**Visit note: national postal operator, sorter refit**

They are refitting their letter and parcel sorters and will buy by open tender. They need a servo motor with a holding brake and absolute position feedback to index the diverters. We should plan for 5,000 a year. It is a middle-price product: price is scored, but so are life and repair in their own workshops.

**Duty.** 1.1 N m continuous at 6000 rpm and 4.2 N m in short bursts, from their 400 V three-phase drives. The belt pulls 390 N across the middle of the shaft, with 78 N along it either way. Bearings must last 15,000 h at that load and speed. With power off, the shaft must hold 2 N m. After a power cut the position must be known over at least 3,000 turns.

**Fit.** These are fixed by the machines:
- flange 70 mm square, centring collar 66.5 j6 x 2.5 mm
- four 6.2 mm holes on an 81 mm circle; screws with 10 mm heads go in from the motor side, with a straight driver from behind
- plain shaft 14 k6 x 28 mm, for a clamping coupling
- two existing cables with M12 plugs, 20 mm across: M-coded for power and brake (24 V), A-coded with 12 pins for feedback

Motors stand side by side at 80 mm pitch. Behind the mounting face there is 300 mm, sockets included, and above the shaft axis 70 mm. One fitter lifts it overhead, so 4 kg at most.

**Surroundings.** Paper dust and wet wiping: IP65, and no fan. Air reaches 40 °C; the mounting plate carries off about 1 W/K.

**Service.** They want to change the position sensor without disturbing the drive end or the cables. Bearings and seals must be catalogue sizes.

**Our side.** We are motor builders with our own winding and machining. Our winder's needle needs a free lane of 1.5 mm. Assembly is by hand, with an oven and an arbor press.

# The design

**What the belt and the plate ask**

The continuous point is 1.1 N m at 628 rad/s, or 690 W. The belt pull settles the bearings. With the front bearing centred 19.7 mm behind the mounting face and the rear one at 189 mm, 390 N at mid-shaft gives 390 × 33.7 / 169.3 = 78 N at the rear and 468 N at the front. The rear reaction also bends the joint between flange and housing: 78 N × 182 mm = 14 N m.

The flange fixes the width, so torque has to come from length. I put a 62 mm stator in a 69 mm body and make the stack 80.5 mm long. Half that stack would need twice the ampere-turns, and the wire already runs at 1.4 A / 0.159 mm² = 8.8 A/mm² without a fan.

**Order along the shaft**

From the front: seal, bearing, stator, brake, rear bearing, encoder. A brake in front of the stator would be nearer the load, but its leads would have to cross a stator that fills the bore. Behind the stator they reach the connections directly. The encoder comes last, under its own cover, because the customer wants to change it alone.

The sockets can't face sideways, since neighbouring motors leave only 10 mm. In the rear cover they would drag both cables along at every encoder change. So they sit in a box on top and face the rear, 21 mm apart for 20 mm plugs.

The mounting screws and their driver need the four corners. That rules out long tie rods there, and I step the corners back over the whole length. A 10 mm head on the 81 mm circle clears the diagonal floor by 40.5 − 5 − 34.3 = 1.2 mm. The shields are held by short M2.5 screws beside the corners, eight in front and four behind. Under 14 N m the most loaded front screw sees about 14,100 × 31.7 / 5316 = 84 N, against a proof load of about 1,970 N for an M2.5 in 8.8. A 2 mm dowel takes the peak torque at 34.2 mm radius: 123 N, or 39 MPa in shear.

**Torque without cogging**

Nine slots and six poles allow one coil per tooth, with short end turns that our needle can lay. Nine slots with eight poles would cog less, but would pull the rotor sideways. I keep six poles and split the rotor core into four packets, each turned 5° from the last. Cogging repeats every 20°, so the four steps cancel most of it.

Each coil has 54 turns of 0.45 mm wire, and neighbouring coils stay 1.9 mm apart for the needle. Three coils in series give about 49 V per 1000 rpm. That is a back EMF of 294 V at full speed. With the winding's own drop I estimate 315 V, which leaves the 400 V drive some reserve. At 0.8 N m/A, rated torque takes 1.4 A and peak 5.3 A.

At 6000 rpm the iron sees 300 Hz, hence stator sheets of 0.35 mm M270-35A. The rotor sheets can be 0.5 mm. The magnets are neodymium, glued and wrapped in glass tape. A 5.1 g magnet pulls outward with only about 31 N. The running gap is 0.5 mm, and the balance plates stand 0.2 mm proud of the tape so that it never touches the teeth.

**Bearings, brake and encoder**

The front bearing is a 6203. With 110 N of preload beside its 468 N, the equivalent load is about 490 N, and (9.95 / 0.49)³ million turns is about 23,000 h. The rear 6201 takes 78 N across and, at worst, 78 + 110 N along the shaft. That makes about 363 N equivalent, and (7.28 / 0.363)³ gives about 22,000 h.

I fix the rear bearing and let the front one float, because the brake's gap is only 0.2 mm. Fixed at the front, a 60 K rise would move the armature by 142 mm × 11.5 × 10⁻⁶ × 60 = 0.1 mm against the housing. A wave washer loads the front outer ring with 110 N, more than the 78 N pull.

The brake is a bought permanent-magnet type of 2.5 N m. A spring-applied brake would release with either polarity, but its splined disc has play. The price of my choice is that reversed brake wires won't release it. The buyer must still tell us which pin carries plus.

The encoder counts 4096 turns. Its hollow shaft sits on an 8 mm spigot, and a flat spring plate holds its body: stiff in turn, soft along the shaft.

**Metal, heat and tools**

The housing is an extrusion in 6063-T6, sawn, bored and milled. Its die costs little, and it gives the stepped corners for nothing. Cast iron would add about 1.2 kg and break the mass limit. The stator is shrunk in at 0.062 to 0.166 mm. At 180 °C the seat opens by 0.23 mm, and even the loosest pair stays tight through an even rise of about 85 K. The tightest could stress the housing to 187 MPa, past its 170 MPa yield; the stack's give must be worked into that sum before release.

The front shield is gravity die-cast A356. The rear shield, cover and box lid are pressure die-cast A380. Insulators, shroud and box base are moulded in PBT-GF30; slot liners and wedges are PPSU profiles cut to length. The sheets and the spring plate are stamped. The shaft is turned and ground from 42CrMo4.

**Keeping wires apart and water out**

A ring board behind the stator links the coils. A shroud keeps the leads off the turning armature, with one lane for the phases and one for the thermistor; a rib in the housing runs between the lanes and clocks the stator. In the box, a partition parts the phase plug from the 24 V board. The encoder wires run unbroken from their socket to a latching plug on the encoder. No lead turns with the shaft.

A lip seal runs on a 16 mm track at 5 m/s. Five O-rings seal shields, cover and sockets, and two gaskets seal the box. The lid stands on metal feet, so the gaskets are always squeezed by a fifth and the lid is earthed.

**Putting it together**

The 40 mm front bearing can't pass the 35 mm stator bore, so it goes on once the rotor is in place:
1. Wind and impregnate the stator, then shrink it into the housing.
2. Build rotor, brake, rear bearing and rear shield as one group, and stand its shaft on an anvil in the press.
3. Lower the housing over it along a centre in the output end, push on the front bearing by its inner ring, and close the front shield.
4. Wire and close the box, then fit encoder and cover.

An encoder change means undoing four cover screws, one plug, the central screw and the spring plate's two screws to the shield; two notches let the cover be levered off its O-ring. A front bearing change means taking the motor off the machine.

**Check against the brief**

- Torque, speed and supply: 1.1 N m at 6000 rpm is met on voltage, 315 of 400 V; holding it continuously hangs on the cooling. The 4.2 N m is still open: the 315 V holds for rated current only, and saturated teeth would take more than 5.3 A. Both are to be worked out for the peak, then tested on the brake stand.
- Cooling: to be tested. I estimate 68 W of loss and 85 °C under the box on the stated plate. A poorer mount means derating.
- Shaft load and life: met for fatigue, with 22,000 h for 15,000 at the weaker bearing, and 29 MPa at the shaft's first keyway, where 42CrMo4 bears over 100 even notched. Grease life at 85 °C isn't shown and must be worked out.
- Holding: met, 2.5 N m for 2. Bearing shift can take up to an estimated 0.09 mm of the gap, so release is to be tested warm.
- Position: met, 4096 turns for 3,000.
- Flange, shaft, cables and screw access: met as given, with collar 66.5 +0.012/−0.007, shaft 14 +0.012/+0.001, M- and A-coded sockets, and 1.2 mm beside the screw heads.
- Room: met, 270 of 300 mm behind the face with sockets, 60.8 of 70 mm above the axis, 70 mm wide at 80 mm pitch.
- Mass: met. The pieces add up to about 3.4 kg, against 4 kg allowed. Leads and resin come on top, so the first motor gets weighed.
- IP65: to be tested, along with the lip's wear, since no oil reaches it.
- Needle lane: met, 1.9 mm for 1.5.
- Sensor change: met.
- Workshop repair: open. How the rear bearing and brake come off has to be worked out.
- Catalogue sizes: met for the bearings, the shaft seal and the O-rings; missed for the two box gaskets, which are cut to shape. Before release, catalogue O-rings in grooves must replace them. A 1.5 mm cord needs a groove 2 mm wide, and the lid's side walls are no thicker than that. So walls, lead passages and lid screws have to be laid out anew, and the box may grow longer; the model still has the cut gaskets.
- Price at 5,000 a year: not costed. Magnets, brake and encoder are the pieces to watch.

design.py (build123d, millimetres) builds the pieces and their assembly, and ends with product, the parts list, where each made piece names the folder of its shop programs. Its other words: bodies: what moves as one, the first standing still; joins: how the copies of a body hold; joints: a tree, each at 0 in the pose drawn; cables: drawn only; order: each copy with the way it comes from, and how far; show: about six seconds of the product at work; stands: false if it is held, hung or bolted down; mounted: what a wall, door or bench holds; carries: the load of its use; yearly: how many are made in a year; spec: the ratings, loads, sizes and flows of such a product; drives: what moves each axis; tools: tool points with their payload; tolerances: datums, sizes and fits that matter, by piece. Part 1 of 3:

FILE: design.py
"""Brushless servo motor of the 70 mm frame, with holding brake, multiturn encoder and connection box.

Round pieces are built along their z, which runs from the flange face to the rear, with y up.
The pieces of the box are built upright: x across, y to the rear, z up.
"""
import math

from build123d import *


# ---------------------------------------------------------------- flange and front shield
FLANGE, FLANGE_T, FLANGE_CORNER = 70, 7, 2
COLLAR_D, COLLAR_H, COLLAR_LIMITS = 66.5, 2.5, (-0.007, 0.012)  # centring collar, j6
MOUNT_HOLE, MOUNT_PCD = 6.2, 81
RECESS_D, RECESS_FLOOR, RECESS_R, RECESS_DRAFT = 48.5, 4.5, 2, 5
BOSS_D, BOSS_Z, SHAFT_HOLE = 32, 2, 18.4
SCREW_NEAR, SCREW_FAR = 18, 31.7  # the eight flange screws, from the middle planes
FRONT_SINK = 2.8  # depth of their counterbores
FLANGE_EDGE, SINK_EDGE = 0.3, 0.2  # broken edges: the flange's rims, its mounting holes and the recess; the counterbores
SPIGOT_L, SPIGOT_ID = 7, 55.5
FRONT_HUB_D, FRONT_HUB_END, FRONT_WEB = 46, 26.5, 7.5
FRONT_RIBS, RIB_T = 8, 3
DRAFT, CORE_DRAFT, PLASTIC_DRAFT = 1.5, 3, 0.7  # die castings outside and in short pockets; mouldings
SHUT_OFF = 3  # lean of a window's sides, along which the halves of its mould meet
LEAD_IN, PLAY = 0.5, 0.08  # chamfer of seats and spigots; clearance of a spigot
SHIELD_PLAY, SHIELD_FIT = 0.03, "js6"  # the two shields' spigots, which centre the rotor in the stator

# ---------------------------------------------------------------- housing
LENGTH, BODY = 258, 69
LOBE, LOBE_CHAMFER, GROOVE_FLOOR, EDGE_R = 21.5, 2.5, 27, 0.8  # the stepped corners
HOUSING_END = 249  # seam to the rear shield
HOUSING_L = HOUSING_END - FLANGE_T
RAW_BORE, BORE, RELIEF_BORE, GUIDE_BORE, REAR_SEAT_L = 60, 62, 60.6, 61, 8  # as extruded; seats at both ends
KEEL_W, KEEL_TIP, KEEL_Z = 4, 28, 152  # extruded rib along the top of the raw bore, which clocks the stator by its shroud
DOWEL_D, DOWEL_L, DOWEL_AT = 2, 6, (12, -32)  # clocks each shield
SCREW, SCREW_HOLE, SCREW_SINK = 2.5, 2.9, 4.9  # M2.5 socket screws
DOWEL_DEPTH, DOWEL_SEAT, DOWEL_HOLE = DOWEL_L / 2 + 1, DOWEL_D + 0.02, DOWEL_D + 0.1  # bonded into the housing, free in the shields
END_THREAD = 7
CORD, GLAND_W, GLAND_DEPTH = 1.5, 2, 1.15  # O-rings and their grooves

# ---------------------------------------------------------------- stator
# 9 slots, 6 poles, 54 turns a tooth, in star: 49 V per 1000 rpm, 0.8 N m per A, 7 ohms between phases.
# At 6000 rpm it takes 315 V of the drive's 400, and loses about 68 W, which leave by the housing and the flange.
# It is rated on a mount that takes 1 W/K, in air at 40 C: the housing is then at 85 C under the box.
SLOTS, POLES = 9, 6
STACK, STATOR_SHEET_T, ROTOR_SHEET_T = 80.5, 0.35, 0.5  # the stator's sheets are thin for 300 Hz
STATOR_COUNT = round(STACK / STATOR_SHEET_T)
STACK_Z = 50
STACK_END = STACK_Z + STACK
STATOR_D, STATOR_BORE = BORE + 0.1, 35  # shrink fit
STATOR_LIMITS, SEAT_LIMITS = (-0.038, 0.046), (-0.02, 0)  # of the sheet's rim and of the housing's two seats: the fit stays tight until the thermistor trips
TOOTH_W, SLOT_IN, SLOT_OUT, SLOT_MOUTH, SLOT_R = 6.5, 19, 26, 2.2, 0.5
INDEX_D = 2  # notches by which the stacking fixture holds the sheets
TOP_TOOTH, HALF_SLOT = 90, 180 / SLOTS
LINER_T, LINER_R, LINER_OVER, LINER_LIP = 0.5, 0.2, 2.5, 5.8  # the lip covers the whole underside of the tooth's tip
WEDGE_T, WEDGE_EDGE, WEDGE_TIP = 0.5, 3.8, 26.8  # laps both lips by 2: 3 mm of creepage from the wire to the iron, here as at the ends
CAP_T, CAP_H, CAP_WALL, CAP_FENCE, CAP_FENCE_W, CAP_EDGE = 3.5, 10.5, 2, 1.2, 10.5, 1
PEG_D, PEG_H, PEG_TEETH = 1.4, 4.6, (2, 5, 7)  # unevenly spaced: the winding board and the shroud go on one way only
PEG_AT = SLOT_OUT + CAP_WALL / 2
COIL_IN, COIL_OUT, COIL_GAP = 20.1, 25.4, 1  # the gap passes the winding needle
TAIL_D, TAIL_AT, TAIL_HOLE = 0.55, (24.5, 3.5), 0.85  # tinned; the 0.45 wire is 0.5 with its enamel, and fills 60 % of the coil's section
PCB_T = 1.6
RING_OD, RING_ID, RING_Z = 59.6, 37, STACK_END + CAP_H
PHASE_R, PHASE_ANGLES, PHASE_HOLE = 26, (130, 110, 90), 1.1  # U, V, W
PTC_AT, PTC_ANGLE, PTC_D, PTC_BED, PTC_HOLE = 25.6, TOP_TOOTH - HALF_SLOT, 3, 0.3, 2.4  # between two coils; its leads pass the board 3 mm from any copper
SHROUD_END, SHROUD_BORE, SHROUD_T, SHROUD_NOTCH, LEG_D = 181, 46.4, 1.2, 7, 3.4
LANE_IN, LANE_OUT, LANE_WALL, LANE_TOP = 2.9, 10.4, 1.5, 29.6  # the walls of the shroud's two lanes, from the middle plane and from the axis
LANE_R, NOTCH_LEAD_IN = SHROUD_T / 2, 2  # at the roots of those walls; length of the notch's flared mouth

# ---------------------------------------------------------------- shaft and rotor
OUTPUT_D, OUTPUT_L, OUTPUT_CHAMFER = 14, 28, 0.8  # IEC 60072 diameter, for a clamping coupling
OUTPUT_FIT, OUTPUT_LIMITS = 0.006, (-0.005, 0.006)  # k6, drawn at its middle
CENTRE_TAP, CENTRE_THREAD, CENTRE_MOUTH = 4, 10, 6.7  # centre hole DIN 332-D M4
FRONT_BEARING = (17, 40, 12, 24.4, 0.6)  # 6203: bore, outside, width, inner ring, corner
REAR_BEARING = (12, 32, 10, 18.4, 0.6)  # 6201: 22,000 hours at 6000 rpm under both shaft loads and the preload
BEARING_FIT, JOURNAL_LIMITS = 0.005, (-0.004, 0.004)  # k5 on both journals, drawn at its middle
TRACK_D, SEAL_OD, SEAL_W, SEAL_Z, SEAL_FIT = 16, 30, 7, 4, 0.2  # DIN 3760 lip seal; the bearing passes clear over its track
SHIM_ID, SHIM_T, SHIM_Z = 30, 0.5, SEAL_Z + SEAL_W + 0.3  # DIN 988, keeps the wave washer off the aluminium
WAVE_OD, WAVE_ID, WAVE_T, WAVE_H, WAVE_Z = 39.6, 33.2, 0.6, 1.9, SHIM_Z + SHIM_T  # 110 N at this height, against a rated pull of 78 N, and 3.4 high when free
WAVE_BITE = 0.2
FRONT_BEARING_Z = WAVE_Z + WAVE_H
SHOULDER_D, SHOULDER_Z = 22, FRONT_BEARING_Z + FRONT_BEARING[2]
CORE_SEAT_D, NECK_D = 16, 15
CORE_Z = STACK_Z + 1.5  # the front plate reaches into the stator's bore
PLATE_D, PLATE_T, PLATE_CHAMFER = 34.4, 4, 0.4  # balance plates, 0.2 proud of the bandage, which so never touches the teeth
CORE_FLAT, CORE_RIB, CORE_HOLE, CORE_HOLE_AT = 13.75, 0.8, 3, 10.9
# The core is four packets, each with a row of magnets. Each sits on the keys by another notch, a quarter of a cogging period
# on from the last: this step skew leaves a cogging torque of under 1 % of the rated torque.
PACKETS, PACKET_L, SKEW, NOTCH_POLES = 4, 20, 5, (0, 1, 3, 4)
PACKET_COUNT, CORE_L = round(PACKET_L / ROTOR_SHEET_T), PACKETS * PACKET_L
MAGNET_W, MAGNET_L, MAGNET_R, BANDAGE_T = 13.4, 19.8, 16.75, 0.25  # north and south out by turns
CORE_KEY, BRAKE_KEY = (3, 36, 1.8), (4, 16, 2.5)  # DIN 6885 A: width, length, depth in the shaft
CORE_KEY_ZS, BRAKE_KEY_Z = (CORE_Z + PACKET_L, CORE_Z + 3 * PACKET_L), 168
CLIP_GROOVE, CLIP_SLOT, CLIP_T = 11.5, 1.1, 1  # DIN 471
STUB_D, STUB_Z, STUB_END = 8, 199, 211  # the encoder's spigot

# ---------------------------------------------------------------- brake, rear shield, encoder and cover
HUB_Z, BRAKE_Z, WEB_Z, REAR_BEARING_Z = 156, 162, 182, 184
BRAKE_D, BRAKE_GAP, BRAKE_PCD, BRAKE_ANGLES, BRAKE_HOLE = 44, 0.2, 38, (30, 150, 270), 3.4
BRAKE_PIN_AT, BRAKE_PIN_L, BRAKE_LEAD_Z = (16, -10.5), 2.5, 178  # the pin clocks the brake with its leads in the slot
REAR_BEARING_END = REAR_BEARING_Z + REAR_BEARING[2]
BRAKE_END = WEB_Z - 0.2  # clear of the web, so that its screws clamp the bearing's outer ring
WEB_END, REAR_HUB_D, REAR_HUB_END, REAR_HUB_HOLE, BRAKE_BOSS_D = 186.5, 37.4, REAR_BEARING_END + 2.5, 27, 6.6
CUP_D, CUP_DRAFT = 54, 1.2
WAY_W, WAY_FLOOR, WAY_END = 24, 23, 242.5  # the slot that passes the leads
COVER_Z, COVER_SEAT, COVER_SPIGOT_L, COVER_WALL, COVER_POCKET, COVER_EDGE = 254, 57.5, 5, 2.5, 50.5, 0.4
PRY_W, PRY_DEPTH, PRY_AT, PRY_ANGLES = 5, 1.2, 33.8, (45, 225)  # notches to lever the cover off its O-ring
REAR_NEAR, REAR_FAR, SHIELD_SINK, COVER_SINK = 17.5, 30.5, 2.8, 2.5
ENCODER_D, ENCODER_Z, ENCODER_END, ENCODER_HUB_D, ENCODER_SCREW_Z, ENCODER_HEADER_AT = 40, 201, 240, 12, 219, 13.8
STAY_T, STAY_Z, STAY_EYE, STAY_RING, STAY_BAR, STAY_LINK, STAY_EAR, STAY_R = 0.4, ENCODER_END + 1, 8, 16, 5, 1.6, 5, 0.5  # the encoder's spring plate
STAY_X, STAY_Y, STAY_ANCHOR, STAY_INNER, STAY_HOLE, STAY_PIN = 22.5, 13, 9.5, 6, 2.2, 4.3  # its corners, and how far the screws lie past the middle
STAY_TURN, STAY_SCREW = math.degrees(math.atan2(STAY_ANCHOR, STAY_X)), math.hypot(STAY_X, STAY_ANCHOR)
LEDGE_IN, LEDGE_W, LEDGE_OFF, LEDGE_WALL, LEDGE_ROOF, LEDGE_THREAD = 21.6, 11.6, 1.7, 2.5, 7.8, 5.5  # two folds in the cup's wall, which carry it

# ---------------------------------------------------------------- connection box
BOX_W, BOX_L, BOX_H = 38, 55, 25
BOX_Z = HOUSING_END - BOX_L / 2
SEAT_DEPTH, SEAT_RIM = 0.2, 0.3  # the box's seat is milled flat and masked: earth lug and lid bear on bare metal
SEAT_H = BODY / 2 - SEAT_DEPTH
GASKET_T, GASKET_GAP, GASKET_WEB, BASE_T, BASE_INSET = 1, 0.8, 3, 1.5, 0.3  # gaskets squeezed by a fifth
RIM = BASE_T + 2 * GASKET_GAP
BROW_H, SLOPE_L, ROOF_R, LID_WALL = 13.3, 12.5, 7, 2
NOTCH_X, NOTCH_FRONT, NOTCH_REAR, NOTCH_H, NOTCH_R = 13, -21.6, 19.6, 8, 2
LID_SCREWS = [(x, y) for x in (-16, 16) for y in (-24.3, 22.3)]
LID_THREAD = 4.8
FOOT_X, FOOT_FRONT, FOOT_REAR, FOOT_R = 13.8, -21.8, 19.8, 1.2  # the lid's corners stand on the housing, metal on metal
BLOCK_W, BLOCK_Y, BLOCK_END, BLOCK_LOW, BLOCK_TOP = 42, 25.5, LENGTH - BOX_Z, 7, 26.5
BLOCK_CUT_TOP, BLOCK_CUT_LOW = 5, 3
SOCKET_X, SOCKET_H, SOCKET_D, SOCKET_THREAD, SOCKET_DEPTH = 10.5, 16.5, 12, 7.5, 9  # M12 x 1, with room for a spanner and for two plugs of 20
SOCKET_WAY, SOCKET_WAY_X = 6, 8.5  # the leads' holes lie further in, clear of the screw notches
BUSH_T, BUSH_L, BUSH_FIT = 0.3, 6, 0.1  # lines each of these holes
SOCKET_GLAND, SOCKET_EDGE = 13, 0.3  # bore for each socket's O-ring
CORE_SLOT, CORE_DEPTH = (15, 3.4), 7  # cored pocket between the sockets
PILLAR_X, PILLAR_FRONT, PILLAR_REAR = 11, -19, 17  # the room between the lid's screw pillars
FRONT_WAY, REAR_WAY = (1.75, -18.5, 17.5, 11), (-3.5, 17, 14, 8)  # lead passages: x, y, width, length
WAY_R, WAY_WALL, WAY_PLAY, WAY_COLLAR = 2.5, 1.1, 0.15, 3
FLOOR = GASKET_GAP + BASE_T
EARTH_AT, EARTH_SCREW, EARTH_WINDOW = (-12, -14.6), 3, (8.4, 7.4)
PARTITION_L, PARTITION_H = 25, 15  # between the phases and the board
FIN_W, FIN_Y, FIN_H = 6, 22, 17  # meets the sloping front of a lid that is put on the wrong way round
BOARD_LEFT, BOARD_RIGHT, BOARD_FRONT, BOARD_REAR, BOARD_H = -16.2, -0.4, -10, 13, 4.5
POSTS, POST_D, BOARD_HOLE = [(-12.8, -6.6), (-12.8, 9.6)], 5.4, 2.7  # one pair of screws holds board and base

# The phases don't touch the board: they meet in a shrouded pair of plugs, Micro-Fit 3.0, which clips into an arch of the base
PHASE_PITCH, PHASE_W, PHASE_H, PHASE_L, PHASE_NOSE, PHASE_GRIP = 3, 9.85, 5.4, 16.9, 6.5, 7.5
PHASE_AT = (8.3, 2.5, FLOOR + PHASE_H / 2)  # the header's mouth
ARCH_W, ARCH_H, ARCH_BACK, ARCH_LINTEL = 11.1, 6.3, 10.3, 1.6  # its opening under the lintel, and how far it stands behind the mouth
# Latching plugs of 2 mm pitch, Datamate L-Tek
PIN_PITCH, HEADER_H, PLUG_NOSE, PLUG_CAP, CAVITY_D, CONTACT_H = 2, 5.6, 3.5, 2, 1.2, 2.7
# Headers on top of the terminal board, no two alike: poles in a row, rows, x, y
HEADERS = {
    "Feedback": (2, 2, -12.2, 1.5),  # brake and thermistor from the lid's sockets
    "Two-pole": (2, 1, -3.6, 7.6),  # brake coil
    "Thermistor": (3, 1, -3.6, -3.6),  # with its middle pole empty
}
ENCODER_POLES = (4, 2)

# ---------------------------------------------------------------- labels, left blank
FILM_T, LABEL_R = 0.15, 1.5
RATING_LABEL, RATING_Z = (45, 25), 204
SEAL_LABEL_D, SEAL_LABEL_Z, SEAL_LABEL_DROP = 11, 242, 13
WARNING_LABEL, WARNING_Z = 17, 19.5

PITCH = {2: 0.4, 2.5: 0.45, 3: 0.5, 4: 0.7}
FRONT_SCREWS = [(sx * a, sy * b) for a, b in ((SCREW_NEAR, SCREW_FAR), (SCREW_FAR, SCREW_NEAR)) for sx in (-1, 1) for sy in (-1, 1)]
SHIELD_SCREWS = [(sx * REAR_FAR, sy * REAR_NEAR) for sx in (-1, 1) for sy in (-1, 1)]
COVER_SCREWS = [(y, x) for x, y in SHIELD_SCREWS]
TEETH = [TOP_TOOTH + 2 * HALF_SLOT * k for k in range(SLOTS)]
BASE = (Align.CENTER, Align.CENTER, Align.MIN)
HANGING = (Align.CENTER, Align.CENTER, Align.MAX)


# ================================================================ shared geometry
def tan(angle):
    return math.tan(math.radians(angle))


def turned(x, y, angle):
    """The point x, y swung about the origin."""
    c, s = math.cos(math.radians(angle)), math.sin(math.radians(angle))
    return x * c - y * s, x * s + y * c


def outline(corners):
    """A closed face through corners (x, y) or (x, y, radius)."""
    with BuildSketch(mode=Mode.PRIVATE) as face:
        points = [c[:2] for c in corners]
        clockwise = sum(a[0] * b[1] - a[1] * b[0] for a, b in zip(points, points[1:] + points[:1])) < 0
        Polygon(*(points[::-1] if clockwise else points), align=None)
        for corner in corners:
            if len(corner) > 2:
                fillet(face.vertices().sort_by_distance((*corner[:2], 0))[0], corner[2])
    return face.sketch


def sharp_corners(face):
    edges = face.outer_wire().order_edges()
    return [face.vertices().sort_by_distance(a @ 1)[0] for a, b in zip(edges, edges[1:] + edges[:1]) if (a % 1).get_angle(b % 0) > 15]


def drafted(corners, z, height, edge=0):
    """A cast plate on that outline, which narrows by the draft as it leaves z; edge chamfers its far rim."""
    inset = abs(height) * tan(DRAFT)
    levels = [(height - edge, inset), (height, inset + edge)] if edge else [(height, inset)]
    with BuildPart(mode=Mode.PRIVATE) as plate:
        wide = outline(corners)
        loft([Pos(Z=z) * wide, *[Pos(Z=z + rise) * offset(wide, -step, mode=Mode.PRIVATE) for rise, step in levels]], ruled=True)
    return plate.part


def ring(corners):
    """A body of revolution about z through corners (r, z) or (r, z, radius)."""
    with BuildPart(mode=Mode.PRIVATE) as body:
        revolve(Plane.XZ * outline(corners), axis=Axis.Z)
    return body.part


def drilled(d, depth):
    """Room of a blind hole from z = 0 downward, with a carbide drill's point."""
    return ring([(0, 0), (d / 2, 0), (d / 2, -depth), (0, -depth - d / 2 * tan(20))])


def tapped(d, depth):
    """Room of a blind thread from z = 0 downward, and of its core hole two pitches further."""
    core, end = (d - PITCH[d]) / 2, depth + 2 * PITCH[d]
    return ring([(0, 0), (d / 2, 0), (d / 2, -depth), (core, -depth), (core, -end), (0, -end - core * tan(20))])


def gland(d, z, play=PLAY):
    """Corners of the O-ring groove about z, on a spigot for a bore of d."""
    top, floor = (d - play) / 2, d / 2 - GLAND_DEPTH
    return [(top, z - GLAND_W / 2), (floor, z - GLAND_W / 2), (floor, z + GLAND_W / 2), (top, z + GLAND_W / 2)]


def body_corners():
    """The section of the housing: a square with stepped corners."""
    half = BODY / 2
    eighth = [(half, LOBE - LOBE_CHAMFER), (half - LOBE_CHAMFER, LOBE), (GROOVE_FLOOR, LOBE)]
    quarter = eighth + [(y, x) for x, y in reversed(eighth)]
    return [(*turned(x, y, angle), EDGE_R) for angle in (0, 90, 180, 270) for x, y in quarter]


def flange_corners():
    half = FLANGE / 2
    return [(*turned(x, y, angle), EDGE_R) for angle in (0, 90, 180, 270) for x, y in ((half, half - FLANGE_CORNER), (half - FLANGE_CORNER, half))]


# ================================================================ front shield
def front_recess(stock=0):
    """The cast dish round the shaft, with its boss."""
    rim, boss = RECESS_D / 2, BOSS_D / 2
    return ring([(0, -COLLAR_H - stock), (rim + stock * tan(RECESS_DRAFT), -COLLAR_H - stock),
                 (rim - (COLLAR_H + RECESS_FLOOR) * tan(RECESS_DRAFT), RECESS_FLOOR, RECESS_R),
                 (boss + (RECESS_FLOOR - BOSS_Z) * tan(2 * RECESS_DRAFT), RECESS_FLOOR, 1), (boss, BOSS_Z, 0.6), (0, BOSS_Z)])


def front_pockets():
    """The cast room between hub and spigot, parted by ribs."""
    spigot_end, end, lean = FLANGE_T + SPIGOT_L, FRONT_HUB_END, tan(CORE_DRAFT)
    hub, wall = FRONT_HUB_D / 2, SPIGOT_ID / 2
    with BuildPart(mode=Mode.PRIVATE) as room:
        add(ring([(hub + (FRONT_HUB_END - FRONT_WEB) * lean, FRONT_WEB, 1), (wall - (spigot_end - FRONT_WEB) * lean, FRONT_WEB, 1),
                  (wall + (end - spigot_end) * lean, end), (hub, end)]))
        with BuildSketch(Plane.XY.offset(FRONT_WEB - 1)):
            with PolarLocations((hub + wall) / 2, FRONT_RIBS, 180 / FRONT_RIBS):
                Rectangle(wall - hub + 4, RIB_T + 0.6)
        extrude(amount=SPIGOT_L - 0.5, taper=CORE_DRAFT, mode=Mode.SUBTRACT)
    return room.part


def front_bore():
    """Corners of the shaft hole, the seal's seat and the bearing's seat."""
    seal, seat = SEAL_OD / 2, FRONT_BEARING[1] / 2
    return [(SHAFT_HOLE / 2, BOSS_Z), (SHAFT_HOLE / 2, SEAL_Z), (seal, SEAL_Z), (seal, SHIM_Z - 1), (seal + 0.3, SHIM_Z),
            (seat, SHIM_Z), (seat, FRONT_HUB_END - LEAD_IN), (seat + LEAD_IN, FRONT_HUB_END)]


FRONT_GLAND_Z = FLANGE_T + SPIGOT_L / 2


def make_front_shield():
    spigot, spigot_end, collar = (BORE - SHIELD_PLAY) / 2, FLANGE_T + SPIGOT_L, COLLAR_D / 2
    with BuildPart() as shield:
        add(drafted(flange_corners(), 0, FLANGE_T))
        chamfer(shield.faces().filter_by(Plane.XY).edges(), FLANGE_EDGE)
        add(ring([(0, -COLLAR_H), (collar - 0.3, -COLLAR_H), (collar, 0.3 - COLLAR_H), (collar, 0), (0, 0)]))
        add(ring([(0, FLANGE_T), (spigot, FLANGE_T), *gland(BORE, FRONT_GLAND_Z, SHIELD_PLAY), (spigot, spigot_end - LEAD_IN), (spigot - LEAD_IN, spigot_end),
                  (SPIGOT_ID / 2 - 1, spigot_end), (FRONT_HUB_D / 2 + 1, FRONT_HUB_END), (0, FRONT_HUB_END)]))
        add(front_recess(), mode=Mode.SUBTRACT)
        chamfer(shield.faces().sort_by(Axis.Z)[0].inner_wires()[0].edges(), FLANGE_EDGE)
        add(front_pockets(), mode=Mode.SUBTRACT)
        add(ring([(0, BOSS_Z), *front_bore(), (0, FRONT_HUB_END)]), mode=Mode.SUBTRACT)
        for side in (-Plane.XY, Plane.XY.offset(FLANGE_T)):
            with Locations(side), PolarLocations(MOUNT_PCD / 2, 4, 45):
                CounterSinkHole(MOUNT_HOLE / 2, MOUNT_HOLE / 2 + FLANGE_EDGE, FLANGE_T, 90)
        with Locations(*[Location(at, (180, 0, 0)) for at in FRONT_SCREWS]):
            CounterSinkHole(SCREW_SINK / 2, SCREW_SINK / 2 + SINK_EDGE, FRONT_SINK, 90)
            Hole(SCREW_HOLE / 2, FLANGE_T)
        with Locations((*DOWEL_AT, FLANGE_T)):
            add(drilled(DOWEL_HOLE, DOWEL_DEPTH), mode=Mode.SUBTRACT)
    return shield.part


# ================================================================ housing
BOX_SEAT = Plane(origin=(0, SEAT_H, BOX_Z - FLANGE_T), x_dir=(-1, 0, 0), z_dir=(0, 1, 0))  # the box's frame on the housing
WAY_DEPTH = 9


def housing_bore():
    """Corners of the bore, from the housing's front face: stator seat, relief for the winding board, raw land, guide and rear seat."""
    seat, relief, raw, guide = BORE / 2, RELIEF_BORE / 2, RAW_BORE / 2, GUIDE_BORE / 2
    stop, end, step, mouth = STACK_END - FLANGE_T, KEEL_Z - FLANGE_T, SHROUD_END - FLANGE_T, HOUSING_L - REAR_SEAT_L
    return [(seat + 0.4, 0), (seat, 1), (seat, stop), (relief, stop), (relief, end), (raw, end), (raw, step), (guide, step),
            (guide, mouth - 1), (seat, mouth), (seat, HOUSING_L - 1), (seat + 0.4, HOUSING_L)]


def keel_corners():
    """The section of the rib in the raw bore."""
    half, root = KEEL_W / 2, RAW_BORE / 2 + 1
    return [(half, root), (half, KEEL_TIP, 0.8), (-half, KEEL_TIP, 0.8), (-half, root)]


def make_housing():
    with BuildPart() as housing:
        extrude(outline(body_corners()), amount=HOUSING_L)
        add(ring([(0, 0), *housing_bore(), (0, HOUSING_L)]), mode=Mode.SUBTRACT)
        extrude(Pos(Z=KEEL_Z - FLANGE_T) * outline(keel_corners()), amount=SHROUD_END - KEEL_Z)
        with Locations(BOX_SEAT):
            Box(BODY, BOX_L + 2 * SEAT_RIM, SEAT_DEPTH + 1, align=BASE, mode=Mode.SUBTRACT)
        for screws, z, flip in ((FRONT_SCREWS, 0, 180), (SHIELD_SCREWS, HOUSING_L, 0)):
            with Locations(*[Location((*at, z), (flip, 0, 0)) for at in screws]):
                add(tapped(SCREW, END_THREAD), mode=Mode.SUBTRACT)
            with Locations(Location((*DOWEL_AT, z), (flip, 0, 0))):
                add(drilled(DOWEL_SEAT, DOWEL_DEPTH + 0.6), mode=Mode.SUBTRACT)
        with BuildSketch(BOX_SEAT):
            for x, y, width, length in (FRONT_WAY, REAR_WAY):
                with Locations((x, y)):
                    RectangleRounded(width, length, WAY_R)
            with Locations(EARTH_AT):
                Circle(EARTH_SCREW / 2)
        extrude(amount=-WAY_DEPTH, mode=Mode.SUBTRACT)
        with Locations(BOX_SEAT):
            with Locations(*LID_SCREWS, *POSTS):
                add(tapped(SCREW, LID_THREAD), mode=Mode.SUBTRACT)
    return housing.part


# ================================================================ rear shield and cover
REAR_GLAND_Z = HOUSING_END - 3.5
COVER_GLAND_Z = COVER_Z - COVER_SPIGOT_L / 2


BRAKE_SCREWS = [turned(BRAKE_PCD / 2, 0, angle) for angle in BRAKE_ANGLES]
STAY_SCREWS, STAY_DOWEL = [(-STAY_SCREW, 0), (STAY_SCREW, 0)], (STAY_SCREW, -STAY_PIN)


def folds(wall, top, bottom):
    """Two drafted bodies along the cup's sides: the ledges, or at a wall's depth the flutes that core them from outside."""
    with BuildPart(mode=Mode.PRIVATE) as pair:
        with BuildSketch(Plane.XY.offset(top)):
            with PolarLocations(0, 2):
                with Locations((LEDGE_IN + wall, -LEDGE_OFF)):
                    RectangleRounded(LEDGE_W, LEDGE_W - 2 * wall, 1.5, align=(Align.MIN, Align.CENTER))
        extrude(amount=bottom - top, taper=-CUP_DRAFT)
    return pair.part


def rear_flutes():
    return folds(LEDGE_WALL, STAY_Z - LEDGE_ROOF, WEB_Z - 2)


def rear_cup(stock=0):
    """The cast room for the encoder, round the bearing's hub, the bosses of the brake's screws and the spring plate's ledges."""
    wall, hub, end = CUP_D / 2, REAR_HUB_D / 2, COVER_Z + stock
    with BuildPart(mode=Mode.PRIVATE) as room:
        add(ring([(0, REAR_HUB_END), (hub - (REAR_HUB_END - WEB_END) * tan(CORE_DRAFT), REAR_HUB_END), (hub, WEB_END, 0.8),
                  (wall, WEB_END, 0.8), (wall + (end - WEB_END) * tan(CUP_DRAFT), end), (0, end)]))
        with BuildSketch(Plane.XY.offset(REAR_HUB_END)):
            with Locations(*BRAKE_SCREWS):
                Circle(BRAKE_BOSS_D / 2)
        extrude(amount=WEB_Z - REAR_HUB_END, taper=-CORE_DRAFT, mode=Mode.SUBTRACT)
        add(folds(0, STAY_Z, WEB_Z), mode=Mode.SUBTRACT)
    return room.part


def rear_way():
    """The cast slot along the shield's top, open to the front."""
    with BuildPart(mode=Mode.PRIVATE) as slot:
        with BuildSketch(Plane.XY.offset(WAY_END)):
            with Locations((0, WAY_FLOOR + 1)):
                RectangleRounded(WAY_W, 12, 1.5, align=(Align.CENTER, Align.MIN))
        extrude(amount=WEB_Z - 2 - WAY_END, taper=-SHUT_OFF)
    return slot.part


def rear_skirt():
    """Corners of the turned outside, from the web to the flange."""
    guide, spigot, mouth = (GUIDE_BORE - PLAY) / 2, (BORE - SHIELD_PLAY) / 2, HOUSING_END - REAR_SEAT_L
    return [(guide - LEAD_IN, WEB_Z), (guide, WEB_Z + LEAD_IN), (guide, mouth), (spigot, mouth + 1), *gland(BORE, REAR_GLAND_Z, SHIELD_PLAY), (spigot, HOUSING_END)]


def rear_bore():
    seat = REAR_BEARING[1] / 2
    return [(seat + LEAD_IN, WEB_Z), (seat, WEB_Z + LEAD_IN), (seat, REAR_BEARING_END), (REAR_HUB_HOLE / 2, REAR_BEARING_END), (REAR_HUB_HOLE / 2, REAR_HUB_END)]


def cover_seat():
    return [(COVER_SEAT / 2, COVER_Z - COVER_SPIGOT_L - 0.5), (COVER_SEAT / 2, COVER_Z - 1), (COVER_SEAT / 2 + 0.4, COVER_Z)]


def make_rear_shield():
    flange = COVER_Z - HOUSING_END
    with BuildPart() as shield:
        add(drafted(body_corners(), COVER_Z, -flange))
        add(ring([(0, WEB_Z), *rear_skirt(), (0, HOUSING_END)]))
        add(rear_cup(), mode=Mode.SUBTRACT)
        add(rear_way(), mode=Mode.SUBTRACT)
        add(rear_flutes(), mode=Mode.SUBTRACT)
        add(ring([(0, WEB_Z), *rear_bore(), (0, REAR_HUB_END)]), mode=Mode.SUBTRACT)
        add(ring([(0, cover_seat()[0][1]), *cover_seat(), (0, COVER_Z)]), mode=Mode.SUBTRACT)
        with Locations(*[(*at, WEB_Z) for at in BRAKE_SCREWS]):
            Cylinder(BRAKE_HOLE / 2, REAR_HUB_END - WEB_Z, align=BASE, mode=Mode.SUBTRACT)
        with Locations(Location((*BRAKE_PIN_AT, WEB_Z), (180, 0, 0))):
            add(drilled(DOWEL_HOLE, BRAKE_PIN_L + 0.3), mode=Mode.SUBTRACT)
        with Locations(*[(*at, STAY_Z) for at in STAY_SCREWS]):
            add(tapped(SCREW, LEDGE_THREAD), mode=Mode.SUBTRACT)
        with Locations((*STAY_DOWEL, STAY_Z)):
            add(drilled(DOWEL_SEAT, DOWEL_DEPTH + 0.6), mode=Mode.SUBTRACT)
        with BuildSketch(Plane.XY.offset(COVER_Z)):
            with PolarLocations(PRY_AT + PRY_W / 2, 2, PRY_ANGLES[0]):
                SlotCenterToCenter(PRY_W, PRY_W)
        extrude(amount=-PRY_DEPTH, mode=Mode.SUBTRACT)
        with Locations(*[(*at, COVER_Z) for at in SHIELD_SCREWS]):
            CounterBoreHole(SCREW_HOLE / 2, SCREW_SINK / 2, SHIELD_SINK, flange)
        with Locations(*[(*at, COVER_Z) for at in COVER_SCREWS]):
            Hole(SCREW / 2, flange)
        with Locations((*DOWEL_AT, COVER_Z)):
            Hole(DOWEL_HOLE / 2, flange)
    return shield.part


def cover_pocket():
    start, floor = COVER_Z - COVER_SPIGOT_L, LENGTH - COVER_WALL
    return ring([(0, start), (COVER_POCKET / 2, start), (COVER_POCKET / 2 - (floor - start) * tan(4), floor, 1.5), (0, floor)])


def cover_spigot():
    spigot, start = (COVER_SEAT - PLAY) / 2, COVER_Z - COVER_SPIGOT_L
    return [(spigot - LEAD_IN, start), (spigot, start + LEAD_IN), *gland(COVER_SEAT, COVER_GLAND_Z), (spigot, COVER_Z)]


def make_rear_cover():
    with BuildPart() as cover:
        add(drafted(body_corners(), COVER_Z, LENGTH - COVER_Z, COVER_EDGE))
        add(ring([(0, COVER_Z - COVER_SPIGOT_L), *cover_spigot(), (0, COVER_Z)]))
        add(cover_pocket(), mode=Mode.SUBTRACT)
        with Locations(*[(*at, LENGTH) for at in COVER_SCREWS]):
            CounterBoreHole(SCREW_HOLE / 2, SCREW_SINK / 2, COVER_SINK, LENGTH - COVER_Z)
    return cover.part


# ================================================================ shaft and rotor
CORE_SEAT_Z, CORE_SEAT_END = CORE_Z - PLATE_T, CORE_Z + CORE_L + PLATE_T + 1
TRACK_END = SEAL_Z + SEAL_W + 1
KEYWAYS = [*[(CORE_KEY, z, CORE_SEAT_D) for z in CORE_KEY_ZS], (BRAKE_KEY, BRAKE_KEY_Z, REAR_BEARING[0])]  # key, its middle, the shaft's diameter there


def shaft_front():
    """Corners from the output end to the shoulder."""
    end, track, seat, shoulder = (OUTPUT_D + OUTPUT_FIT) / 2, TRACK_D / 2, (FRONT_BEARING[0] + BEARING_FIT) / 2, SHOULDER_D / 2
    return [(end - OUTPUT_CHAMFER, -OUTPUT_L), (end, OUTPUT_CHAMFER - OUTPUT_L), (end, 0, 0.4), (track - 0.4, 0), (track, 1), (track, TRACK_END), (seat, TRACK_END + 1),
            (seat, SHOULDER_Z, 0.5), (shoulder - 0.3, SHOULDER_Z), (shoulder, SHOULDER_Z + 0.3)]


def shaft_rear():
    """Corners from the encoder's spigot to the shoulder."""
    stub, seat, neck, core, shoulder = (STUB_D - 0.02) / 2, (REAR_BEARING[0] + BEARING_FIT) / 2, NECK_D / 2, CORE_SEAT_D / 2, SHOULDER_D / 2
    return [(stub - 0.3, STUB_END), (stub, STUB_END - 0.3), (stub, STUB_Z), (seat - LEAD_IN, STUB_Z), (seat, STUB_Z - LEAD_IN), (seat, HUB_Z),
            (neck - 0.3, HUB_Z), (neck, HUB_Z - 0.3), (neck, CORE_SEAT_END), (core, CORE_SEAT_END - 1),
            (core, CORE_SEAT_Z), (shoulder - 0.3, CORE_SEAT_Z), (shoulder, CORE_SEAT_Z - 0.3)]


def make_shaft():
    with BuildPart() as shaft:
        add(ring([(0, -OUTPUT_L), *shaft_front(), *reversed(shaft_rear()), (0, STUB_END)]))
        add(ring([(CLIP_GROOVE / 2, REAR_BEARING_END), (REAR_BEARING[0], REAR_BEARING_END), (REAR_BEARING[0], REAR_BEARING_END + CLIP_SLOT),
                  (CLIP_GROOVE / 2, REAR_BEARING_END + CLIP_SLOT)]), mode=Mode.SUBTRACT)
        for z, flip, mouth in ((-OUTPUT_L, 180, CENTRE_MOUTH), (STUB_END, 0, CENTRE_TAP + 1)):
            with Locations(Location((0, 0, z), (flip, 0, 0))):
                add(tapped(CENTRE_TAP, CENTRE_THREAD), mode=Mode.SUBTRACT)
                Cone(0, mouth / 2, mouth / 2 / tan(30), align=HANGING, mode=Mode.SUBTRACT)
        for (width, length, depth), z, seat in KEYWAYS:
            with BuildSketch(Plane.YZ.offset(seat / 2 - depth)):
                with Locations((0, z)):
                    SlotOverall(length, width, rotation=90)
        extrude(amount=SHOULDER_D / 2, mode=Mode.SUBTRACT)
    return shaft.part


CORE_BORE, NOTCH_W, NOTCH_TIP = CORE_SEAT_D + 0.06, CORE_KEY[0] + 0.06, CORE_SEAT_D / 2 + 1.4
POLE_ANGLES = [(k + 0.5) * 360 / POLES for k in range(POLES)]
STAGGER = [(k - (PACKETS - 1) / 2) * SKEW for k in range(PACKETS)]
PACKET_ANGLES = [step + pole * 360 / POLES for step, pole in zip(STAGGER, NOTCH_POLES)]


def core_corners():
    """Six flats for the magnets, with a rib between each two."""
    half, rib = MAGNET_W / 2 + 0.05, CORE_FLAT + CORE_RIB
    return [(*turned(x, y, angle), 0.25) for angle in POLE_ANGLES for x, y in ((rib, -half), (CORE_FLAT, -half), (CORE_FLAT, half), (rib, half))]


def core_bore():
    """The sheet's bore, with a key notch for each packet."""
    with BuildSketch(mode=Mode.PRIVATE) as bore:
        Circle(CORE_BORE / 2)
        with Locations(*[Rot(Z=-angle) for angle in PACKET_ANGLES]):
            RectangleRounded(NOTCH_TIP, NOTCH_W, 0.25, align=(Align.MIN, Align.CENTER))
        fillet(sharp_corners(bore.face()), 0.25)
    return bore.sketch


def make_rotor_sheet():
    with BuildPart() as sheet:
        with BuildSketch():
            add(outline(core_corners()))
            add(core_bore(), mode=Mode.SUBTRACT)
            with PolarLocations(CORE_HOLE_AT, POLES, POLE_ANGLES[0]):
                Circle(CORE_HOLE / 2, mode=Mode.SUBTRACT)
        extrude(amount=ROTOR_SHEET_T)
    return sheet.part


# The front plate slides up to the shoulder; the rear one is pressed on, and holds the core against it.
FRONT_PLATE_BORE, REAR_PLATE_BORE = CORE_SEAT_D + 0.05, CORE_SEAT_D - 0.06


def make_balance_plate(bore):
    with BuildPart() as plate:
        with BuildSketch():
            Circle(PLATE_D / 2)
            Circle(bore / 2, mode=Mode.SUBTRACT)
        extrude(amount=PLATE_T)
        chamfer(plate.edges().filter_by(GeomType.CIRCLE), PLATE_CHAMFER)
    return plate.part


def make_magnet():
    with BuildPart() as magnet:
        with BuildSketch() as loaf:
            with Locations((CORE_FLAT, 0)):
                Rectangle(MAGNET_R, MAGNET_W, align=(Align.MIN, Align.CENTER))
            Circle(MAGNET_R, mode=Mode.INTERSECT)
            chamfer(loaf.vertices().group_by(Axis.X)[0], 0.25)
        extrude(amount=MAGNET_L)
    return magnet.part


def make_bandage():
    with BuildPart() as bandage:
        with BuildSketch():
            Circle(MAGNET_R + BANDAGE_T)
            Circle(MAGNET_R, mode=Mode.SUBTRACT)
        extrude(amount=CORE_L)
    return bandage.part


# ================================================================ stator
def slot_wall(inset=0):
    """Corners of a slot about +x, from under one tooth's tip to under the next one's."""
    side = [turned(SLOT_IN + inset, -TOOTH_W / 2 - inset, HALF_SLOT), turned(SLOT_OUT - inset, -TOOTH_W / 2 - inset, HALF_SLOT)]
    return [*side, ((SLOT_OUT - inset) / math.cos(math.radians(HALF_SLOT)), 0), *[(x, -y) for x, y in reversed(side)]]


def slot_corners():
    """The whole slot, with its mouth running out into the bore."""
    half, start = SLOT_MOUTH / 2, STATOR_BORE / 2 - 1
    neck = SLOT_IN / math.cos(math.radians(HALF_SLOT)) - half * tan(HALF_SLOT)
    return [(start, half, 0.3), (neck, half, 0.3), *[(*p, SLOT_R) for p in slot_wall()], (neck, -half, 0.3), (start, -half, 0.3)]


def make_stator_sheet():
    with BuildPart() as sheet:
        with BuildSketch():
            Circle(STATOR_D / 2)
            Circle(STATOR_BORE / 2, mode=Mode.SUBTRACT)
            with PolarLocations(0, SLOTS, TOP_TOOTH + HALF_SLOT):
                add(outline(slot_corners()), mode=Mode.SUBTRACT)
            with PolarLocations(STATOR_D / 2, 3, TOP_TOOTH):
                Circle(INDEX_D / 2, mode=Mode.SUBTRACT)
        extrude(amount=STATOR_SHEET_T)
    return sheet.part


def liner_side(inset):
    x, y = turned(SLOT_IN + inset, -LINER_LIP, HALF_SLOT)
    return [(x, y), *[(*p, LINER_R + LINER_T - inset) for p in slot_wall(inset)], (x, -y)]


def make_slot_liner():
    with BuildPart() as liner:
        extrude(outline(liner_side(0) + liner_side(LINER_T)[::-1]), amount=STACK + 2 * LINER_OVER)
    return liner.part


def wedge_corners():
    """A head that lies on both lips of the liner, and a blade that parts the slot's two phases."""
    low, high, half = SLOT_IN + LINER_T, SLOT_IN + LINER_T + WEDGE_T, WEDGE_T / 2
    secant = 1 / math.cos(math.radians(HALF_SLOT))
    side = [(*turned(low, -WEDGE_EDGE, HALF_SLOT), LINER_R), (*turned(high, -WEDGE_EDGE, HALF_SLOT), LINER_R),
            (high * secant - half * tan(HALF_SLOT), half, LINER_R), (WEDGE_TIP, half, LINER_R)]
    return [(low * secant, 0, LINER_R), *side, *[(x, -y, radius) for x, y, radius in reversed(side)]]


def make_slot_wedge():
    with BuildPart() as wedge:
        extrude(outline(wedge_corners()), amount=STACK + 2 * LINER_OVER)
    return wedge.part


def tooth_saddle():
    """Carries a coil over the end of a tooth along +x; its fence keeps the coil out of the bore."""
    middle = SLOT_IN - CAP_FENCE / 2
    with BuildPart(mode=Mode.PRIVATE) as saddle:
        with BuildSketch(Plane.YZ.offset(middle)):
            add(outline([(-TOOTH_W / 2, 0), (TOOTH_W / 2, 0), (TOOTH_W / 2, CAP_T, CAP_EDGE), (-TOOTH_W / 2, CAP_T, CAP_EDGE)]))
        extrude(amount=SLOT_OUT + CAP_WALL / 2 - middle)
        with BuildSketch():
            with Locations((middle, 0)):
                Rectangle(CAP_FENCE, CAP_FENCE_W)
        extrude(amount=CAP_H - 2, taper=PLASTIC_DRAFT)
    return saddle.part


def make_end_insulator():
    with BuildPart() as cap:
        with BuildSketch():  # the wall behind the coils
            RegularPolygon(SLOT_OUT + CAP_WALL, SLOTS, major_radius=False, rotation=TOP_TOOTH + HALF_SLOT)
        extrude(amount=CAP_H, taper=PLASTIC_DRAFT)
        with BuildSketch():
            RegularPolygon(SLOT_OUT + CAP_H * tan(PLASTIC_DRAFT), SLOTS, major_radius=False, rotation=TOP_TOOTH + HALF_SLOT)
        room = extrude(amount=CAP_H + 1, taper=PLASTIC_DRAFT, mode=Mode.PRIVATE)
        add(Pos(Z=CAP_H) * Rot(Y=180) * room, mode=Mode.SUBTRACT)
        with PolarLocations(0, SLOTS, TOP_TOOTH):
            add(tooth_saddle())
        with Locations(*[(*at, CAP_H) for at in PEGS]):
            Cylinder(PEG_D / 2, PEG_H, align=BASE)
    return cap.part


def coil_depth(x):
    """Thickness of the winding on its tooth, x from the axis."""
    return x * tan(HALF_SLOT) - COIL_GAP - TOOTH_W / 2 - LINER_T


def make_coil():
    """54 turns round a tooth along +x, with both tails at the rear; z = 0 is the middle of the stack."""
    width, length, corner = TOOTH_W + 2 * LINER_T, STACK + 2 * CAP_T, CAP_EDGE
    with BuildPart() as coil:
        for x in (COIL_IN, COIL_OUT):
            with BuildSketch(Plane.YZ.offset(x)):
                RectangleRounded(width + 2 * coil_depth(x), length + 2 * coil_depth(x), corner + coil_depth(x))
        loft(ruled=True)
        with BuildSketch(Plane.YZ.offset(COIL_IN)):
            RectangleRounded(width, length, corner)
        extrude(amount=COIL_OUT - COIL_IN, mode=Mode.SUBTRACT)
        with Locations(*[(TAIL_AT[0], side * TAIL_AT[1], length / 2 + 1) for side in (-1, 1)]):
            Cylinder(TAIL_D / 2, CAP_H - CAP_T + PCB_T, align=BASE)
    return coil.part


def thermistor_z():
    """Where the bead comes to rest, in the valley between the end turns of two coils."""
    x, y = turned(PTC_AT, 0, HALF_SLOT)
    reach = CAP_EDGE + coil_depth(x) + PTC_D / 2 / math.cos(math.radians(HALF_SLOT))
    return STACK_END + CAP_T - CAP_EDGE + math.sqrt(reach**2 - (y - TOOTH_W / 2 - LINER_T + CAP_EDGE) ** 2)


COIL_PADS = [[turned(TAIL_AT[0], side * TAIL_AT[1], angle) for side in (-1, 1)] for angle in TEETH]
PHASE_PADS = [turned(PHASE_R, 0, angle) for angle in PHASE_ANGLES]
PEGS, PTC_PLACE = [turned(PEG_AT, 0, TEETH[k]) for k in PEG_TEETH], turned(PTC_AT, 0, PTC_ANGLE)
RING_HOLES = [(at, PEG_D + 0.2) for at in PEGS] + [(PTC_PLACE, PTC_HOLE)]


def make_thermistor():
    """The bead with the resin that beds it on both coils."""
    coil = make_coil()
    with BuildPart() as bead:
        with Locations((*PTC_PLACE, thermistor_z())):
            Sphere(PTC_D / 2 + PTC_BED)
        with Locations(*[Pos(Z=STACK_Z + STACK / 2) * Rot(Z=PTC_ANGLE + side * HALF_SLOT) for side in (-1, 1)]):
            add(coil, mode=Mode.SUBTRACT)
    return bead.part


def make_winding_board():
    holes = RING_HOLES + [(at, TAIL_HOLE) for pair in COIL_PADS for at in pair] + [(at, PHASE_HOLE) for at in PHASE_PADS]
    with BuildPart() as board:
        with BuildSketch():
            Circle(RING_OD / 2)
            Circle(RING_ID / 2, mode=Mode.SUBTRACT)
            for at, d in holes:
                with Locations(at):
                    Circle(d / 2, mode=Mode.SUBTRACT)
        extrude(amount=PCB_T)
    return board.part


SHROUD_L, LEG_L, LEG_TOP = SHROUD_END - KEEL_Z, KEEL_Z - RING_Z - PCB_T, 1.5


def shroud_cone(wall=0):
    rear = SHROUD_BORE / 2 + wall
    return ring([(0, KEEL_Z), (rear + SHROUD_L * tan(PLASTIC_DRAFT), KEEL_Z), (rear, SHROUD_END), (0, SHROUD_END)])


def leg_holes():
    """The pegs' holes, through the shroud's legs."""
    with BuildPart(mode=Mode.PRIVATE) as holes:
        with Locations(*[(*at, KEEL_Z - LEG_L) for at in PEGS]):
            Cone(PEG_D / 2 + 0.08, PEG_D / 2 - 0.05, LEG_L + LEG_TOP, align=BASE)
    return holes.part


def shroud_notch():
    """The way of the brake's leads through the shroud's wall, with a flared mouth."""
    slot, flank = KEEL_W / 2, SHROUD_NOTCH - NOTCH_LEAD_IN
    side = [(slot, SHROUD_END - SHROUD_NOTCH, 1), (slot + flank * tan(SHUT_OFF), SHROUD_END - NOTCH_LEAD_IN), (LANE_IN, SHROUD_END)]
    with BuildPart(mode=Mode.PRIVATE) as notch:
        with BuildSketch(Plane.XZ):
            add(outline(side + [(-x, *rest) for x, *rest in reversed(side)]))
        extrude(amount=-BORE / 2)
    return notch.part


def make_lead_shroud():
    """Stands on the stator's pegs and keeps the leads off the brake's armature. The phases lie in one lane and the thermistor's
    leads in the other, set in resin and closed by the bore; the housing's rib runs between the lanes. The brake enters from
    the rear, and its leads go into the notch, which is open that way."""
    rim = SHROUD_BORE / 2
    with BuildPart() as shroud:
        add(shroud_cone(SHROUD_T))
        with BuildSketch(Plane.XY.offset(KEEL_Z)):
            for x in (-LANE_OUT, -LANE_IN, LANE_IN, LANE_OUT):
                with Locations((x, math.sqrt(LANE_TOP**2 - (abs(x) + LANE_WALL / 2) ** 2))):
                    Rectangle(LANE_WALL, LANE_TOP / 3, align=(Align.CENTER, Align.MAX))
        extrude(amount=SHROUD_L, taper=0.5)
        wall = shroud.faces().filter_by(GeomType.CONE).edges()
        fillet([edge for edge in wall if edge.length > SHROUD_L / 2 and KEEL_Z + 1 < edge.center().Z < SHROUD_END - 1 and edge.center().Y > rim / 2], LANE_R)
        with BuildSketch(Plane.XY.offset(KEEL_Z)):
            with Locations(*[Rot(Z=TEETH[k]) * Pos((PEG_AT + rim) / 2) for k in PEG_TEETH]):
                SlotCenterToCenter(PEG_AT - rim, LEG_D + 0.4)
        extrude(amount=LEG_TOP)
        with BuildSketch(Plane.XY.offset(KEEL_Z)):
            with Locations(*PEGS):
                Circle(LEG_D / 2 + 0.1)
        extrude(amount=-LEG_L, taper=PLASTIC_DRAFT)
        add(shroud_cone(), mode=Mode.SUBTRACT)
        add(leg_holes(), mode=Mode.SUBTRACT)
        add(shroud_notch(), mode=Mode.SUBTRACT)
    return shroud.part


# ================================================================ bearings, seals, brake and encoder
def ball_track(bore, outside, width, play=0):
    with BuildPart(mode=Mode.PRIVATE) as track:
        with Locations((0, 0, width / 2)):
            Torus((bore + outside) / 4, 0.14 * (outside - bore) + play)
    return track.part


def make_inner_ring(bore, outside, width, land, corner):
    with BuildPart() as race:
        add(ring([(bore / 2, 0, corner), (land / 2, 0), (land / 2, width), (bore / 2, width, corner)]))
        add(ball_track(bore, outside, width, 0.03), mode=Mode.SUBTRACT)
    return race.part

def make_outer_ring(bore, outside, width, land, corner):
    inner, outer, shield = land / 2 + 0.05, outside / 2, outside / 2 - (land - bore) / 2
    with BuildPart() as race:
        add(ring([(inner, 0.3), (shield, 0.3), (shield, 0), (outer, 0, corner), (outer, width, corner),
                  (shield, width), (shield, width - 0.3), (inner, width - 0.3)]))
        add(ball_track(bore, outside, width))
    return race.part


def make_shaft_seal():
    """z = 0 is its closed side; the sprung lip faces outward, against water and gear oil."""
    shaft, seat = TRACK_D / 2, (SEAL_OD + SEAL_FIT) / 2
    with BuildPart() as seal:
        add(ring([(shaft + 0.6, 0), (seat - 0.4, 0), (seat, 0.5), (seat, SEAL_W - 0.5), (seat - 0.4, SEAL_W), (seat - 1.4, SEAL_W), (seat - 1.4, 1.4),
                  (shaft + 1.5, 1.4), (shaft + 1.5, 3.6), (shaft + 2.4, 4), (shaft + 2.4, 6), (shaft + 1, 6.4), (shaft, 5), (shaft + 0.6, 2.4)]))
    return seal.part


def make_shim():
    with BuildPart() as shim:
        Cylinder(FRONT_BEARING[1] / 2 - 0.05, SHIM_T, align=BASE)
        Hole(SHIM_ID / 2)
    return shim.part


def make_wave_washer():
    rise, steps = (WAVE_H + WAVE_BITE - WAVE_T) / 2, range(0, 360, 10)
    rims = [Edge.make_spline([(*turned(d / 2, 0, a), rise + rise * math.cos(math.radians(3 * a))) for a in steps], periodic=True) for d in (WAVE_ID, WAVE_OD)]
    with BuildPart() as washer:
        extrude(Face.make_surface_from_curves(*rims), amount=WAVE_T, dir=(0, 0, 1))
    return washer.part


def make_circlip():
    inner, lug, band, gap = CLIP_GROOVE / 2, 3.3, 1.8, 2.4
    with BuildPart() as clip:
        with BuildSketch():
            with Locations((0, 0.2 * band)):
                Circle(inner + 0.8 * band)
            with Locations((0, -0.6 * inner)):
                Rectangle(gap + 6, inner + lug, align=(Align.CENTER, Align.MAX))
            Circle(inner + lug, mode=Mode.INTERSECT)
            Circle(inner, mode=Mode.SUBTRACT)
            Rectangle(gap, inner + 2 * lug, align=(Align.CENTER, Align.MAX), mode=Mode.SUBTRACT)
            with Locations((-2.7, -6.9), (2.7, -6.9)):
                Circle(0.85, mode=Mode.SUBTRACT)
        extrude(amount=CLIP_T)
    return clip.part


def make_key(width, length):
    with BuildPart() as key:
        with BuildSketch():
            SlotOverall(length, width)
        extrude(amount=width)
    return key.part


def make_o_ring(bore):
    with BuildPart() as o_ring:
        Torus((bore + CORD) / 2, CORD / 2)
    return o_ring.part


BRAKE_THREAD = 7


def make_brake_body():
    """Yoke, magnets and potted coil; the spigot centres it and clamps the bearing's outer ring, and the pin clocks it."""
    bore, rim, spigot = REAR_BEARING[3] / 2 + 0.2, BRAKE_D / 2, (REAR_BEARING[1] - PLAY) / 2
    with BuildPart() as body:
        add(ring([(bore, BRAKE_Z), (14, BRAKE_Z), (14, BRAKE_Z + 1), (18.5, BRAKE_Z + 1), (18.5, BRAKE_Z), (rim - 0.5, BRAKE_Z), (rim, BRAKE_Z + 0.5),
                  (rim, BRAKE_END - 0.5), (rim - 0.5, BRAKE_END), (spigot, BRAKE_END), (spigot, REAR_BEARING_Z - 0.3), (spigot - 0.3, REAR_BEARING_Z),
                  (REAR_HUB_HOLE / 2, REAR_BEARING_Z), (REAR_HUB_HOLE / 2, BRAKE_END), (bore, BRAKE_END)]))
        with Locations(*[(*at, BRAKE_END) for at in BRAKE_SCREWS]):
            add(tapped(3, BRAKE_THREAD), mode=Mode.SUBTRACT)
        with Locations((*BRAKE_PIN_AT, BRAKE_END)):
            add(ring([(0, 0), (DOWEL_D / 2, 0), (DOWEL_D / 2, BRAKE_PIN_L - 0.4), (DOWEL_D / 2 - 0.4, BRAKE_PIN_L), (0, BRAKE_PIN_L)]))
    return body.part


def make_brake_armature():
    """Keyed hub, ring spring and armature plate, as released by 24 V; without current the magnets close the gap."""
    bore, hub, rim, face = REAR_BEARING[0] / 2 + 0.01, REAR_BEARING[3] / 2 - 0.3, BRAKE_D / 2 - 0.5, BRAKE_Z - BRAKE_GAP
    with BuildPart() as armature:
        add(ring([(bore + 0.3, HUB_Z), (19, HUB_Z), (19, HUB_Z + 2.5), (17, HUB_Z + 2.5), (17, HUB_Z + 3), (rim, HUB_Z + 3), (rim, face), (hub + 1.5, face),
                  (hub + 1.5, HUB_Z + 2.5), (hub, HUB_Z + 2.5), (hub, REAR_BEARING_Z), (bore, REAR_BEARING_Z), (bore, HUB_Z + 0.3)]))
        with Locations((0, 0, HUB_Z)):
            Box(bore + 1.8, BRAKE_KEY[0], REAR_BEARING_Z - HUB_Z, align=(Align.MIN, Align.CENTER, Align.MIN), mode=Mode.SUBTRACT)
            with PolarLocations(15, 3, 60):
                Cylinder(2, 1, align=HANGING)  # the spring's rivets
    return armature.part


ENCODER_HEADER = Location((-ENCODER_HEADER_AT, 0, ENCODER_END), (0, 0, 90))
ENCODER_SCREWS = [turned(-side * STAY_INNER, side * STAY_Y, STAY_TURN) for side in (-1, 1)]


def make_encoder_body():
    """Its two bosses hold the spring plate clear of its back."""
    rim, bore = ENCODER_D / 2, ENCODER_HUB_D / 2 + 0.05
    with BuildPart() as body:
        add(ring([(bore, ENCODER_Z), (rim - 3, ENCODER_Z), (rim - 3, ENCODER_Z + 1), (rim, ENCODER_Z + 1), (rim, ENCODER_Z + 12), (rim - 0.6, ENCODER_Z + 12),
                  (rim - 0.6, ENCODER_END, 1), (bore, ENCODER_END)]))
        with Locations(*[(*at, STAY_Z) for at in ENCODER_SCREWS]):
            Cylinder(STAY_EAR / 2, STAY_Z - ENCODER_END, align=HANGING)
            add(tapped(2, 5), mode=Mode.SUBTRACT)
    return body.part


def make_encoder_hub():
    """The blind hollow shaft, which the central screw draws against the spigot's end."""
    with BuildPart() as hub:
        add(ring([(STUB_D / 2 + 0.3, STUB_Z + 0.5), (ENCODER_HUB_D / 2, STUB_Z + 0.5), (ENCODER_HUB_D / 2, ENCODER_END - 1), (3.8, ENCODER_END - 1),
                  (3.8, ENCODER_SCREW_Z), (2.2, ENCODER_SCREW_Z), (2.2, STUB_END), (STUB_D / 2, STUB_END), (STUB_D / 2, STUB_Z + 0.8)]))
    return hub.part


def stay_blank():
    """A diagonal bar, with two links from each of its ends: one to the encoder, and square to it one to the shield."""
    with BuildSketch(mode=Mode.PRIVATE) as blank:
        Circle(STAY_RING / 2)
        with Locations(Rot(Z=STAY_TURN), Rot(Z=STAY_TURN + 180)):
            lean = math.degrees(math.atan2(STAY_Y, STAY_X))
            add(outline([turned(0, -STAY_BAR / 2, lean), turned(STAY_RING, -STAY_BAR / 2, lean), (STAY_X, STAY_Y - STAY_BAR / 2),
                         (STAY_X, STAY_Y), (STAY_X - STAY_BAR, STAY_Y), turned(STAY_RING, STAY_BAR / 2, lean), turned(0, STAY_BAR / 2, lean)]))
            with Locations(((STAY_X - STAY_INNER) / 2, STAY_Y)):
                SlotCenterToCenter(STAY_X + STAY_INNER, STAY_LINK)
            with Locations((STAY_X, (STAY_Y - STAY_ANCHOR) / 2)):
                SlotCenterToCenter(STAY_Y + STAY_ANCHOR, STAY_LINK, rotation=90)
        with Locations(*ENCODER_SCREWS):
            Circle(STAY_EAR / 2)
        with PolarLocations(0, 2):
            with Locations((STAY_SCREW, -STAY_PIN / 2)):
                SlotCenterToCenter(STAY_PIN, STAY_EAR, rotation=90)
        fillet(sharp_corners(blank.face()), STAY_R)
    return blank.sketch


def make_spring_plate():
    """Turning only stretches its flat links: 1000 N m per radian, which rings at 1170 Hz. End float bends them with 1.5 N per mm."""
    with BuildPart() as plate:
        extrude(stay_blank(), amount=STAY_T)
        Hole(STAY_EYE / 2)
        with Locations(*ENCODER_SCREWS):
            Hole(STAY_HOLE / 2)
        with Locations(*STAY_SCREWS):
            Hole(SCREW_HOLE / 2)
        with Locations(STAY_DOWEL):
            Hole(DOWEL_HOLE / 2)
    return plate.part


# ================================================================ connection box
def cross(half, length, neck, front, rear, radius):
    """Corners of a rectangle with its four corners notched out, for the screws."""
    side = [(neck, -length), (neck, front), (half, front), (half, rear), (neck, rear), (neck, length)]
    return [(x, y, radius) for x, y in side + [(-x, y) for x, y in reversed(side)]]


def between_feet(inset, clear, radius=1):
    """Corners of an outline that lies inset from the box's sides, and clear of the lid's feet."""
    return cross(BOX_W / 2 - inset, BOX_L / 2 - inset, FOOT_X - clear, FOOT_FRONT + clear, FOOT_REAR - clear, radius)


def gasket_edges():
    return between_feet(0, 0.2), between_feet(GASKET_WEB, GASKET_WEB + 0.2)


def make_gasket():
    outer, inner = gasket_edges()
    with BuildPart() as gasket:
        with BuildSketch():
            add(outline(outer))
            add(outline(inner), mode=Mode.SUBTRACT)
        extrude(amount=GASKET_T)
    return gasket.part


ARCH_Y = PHASE_AT[1] - ARCH_BACK
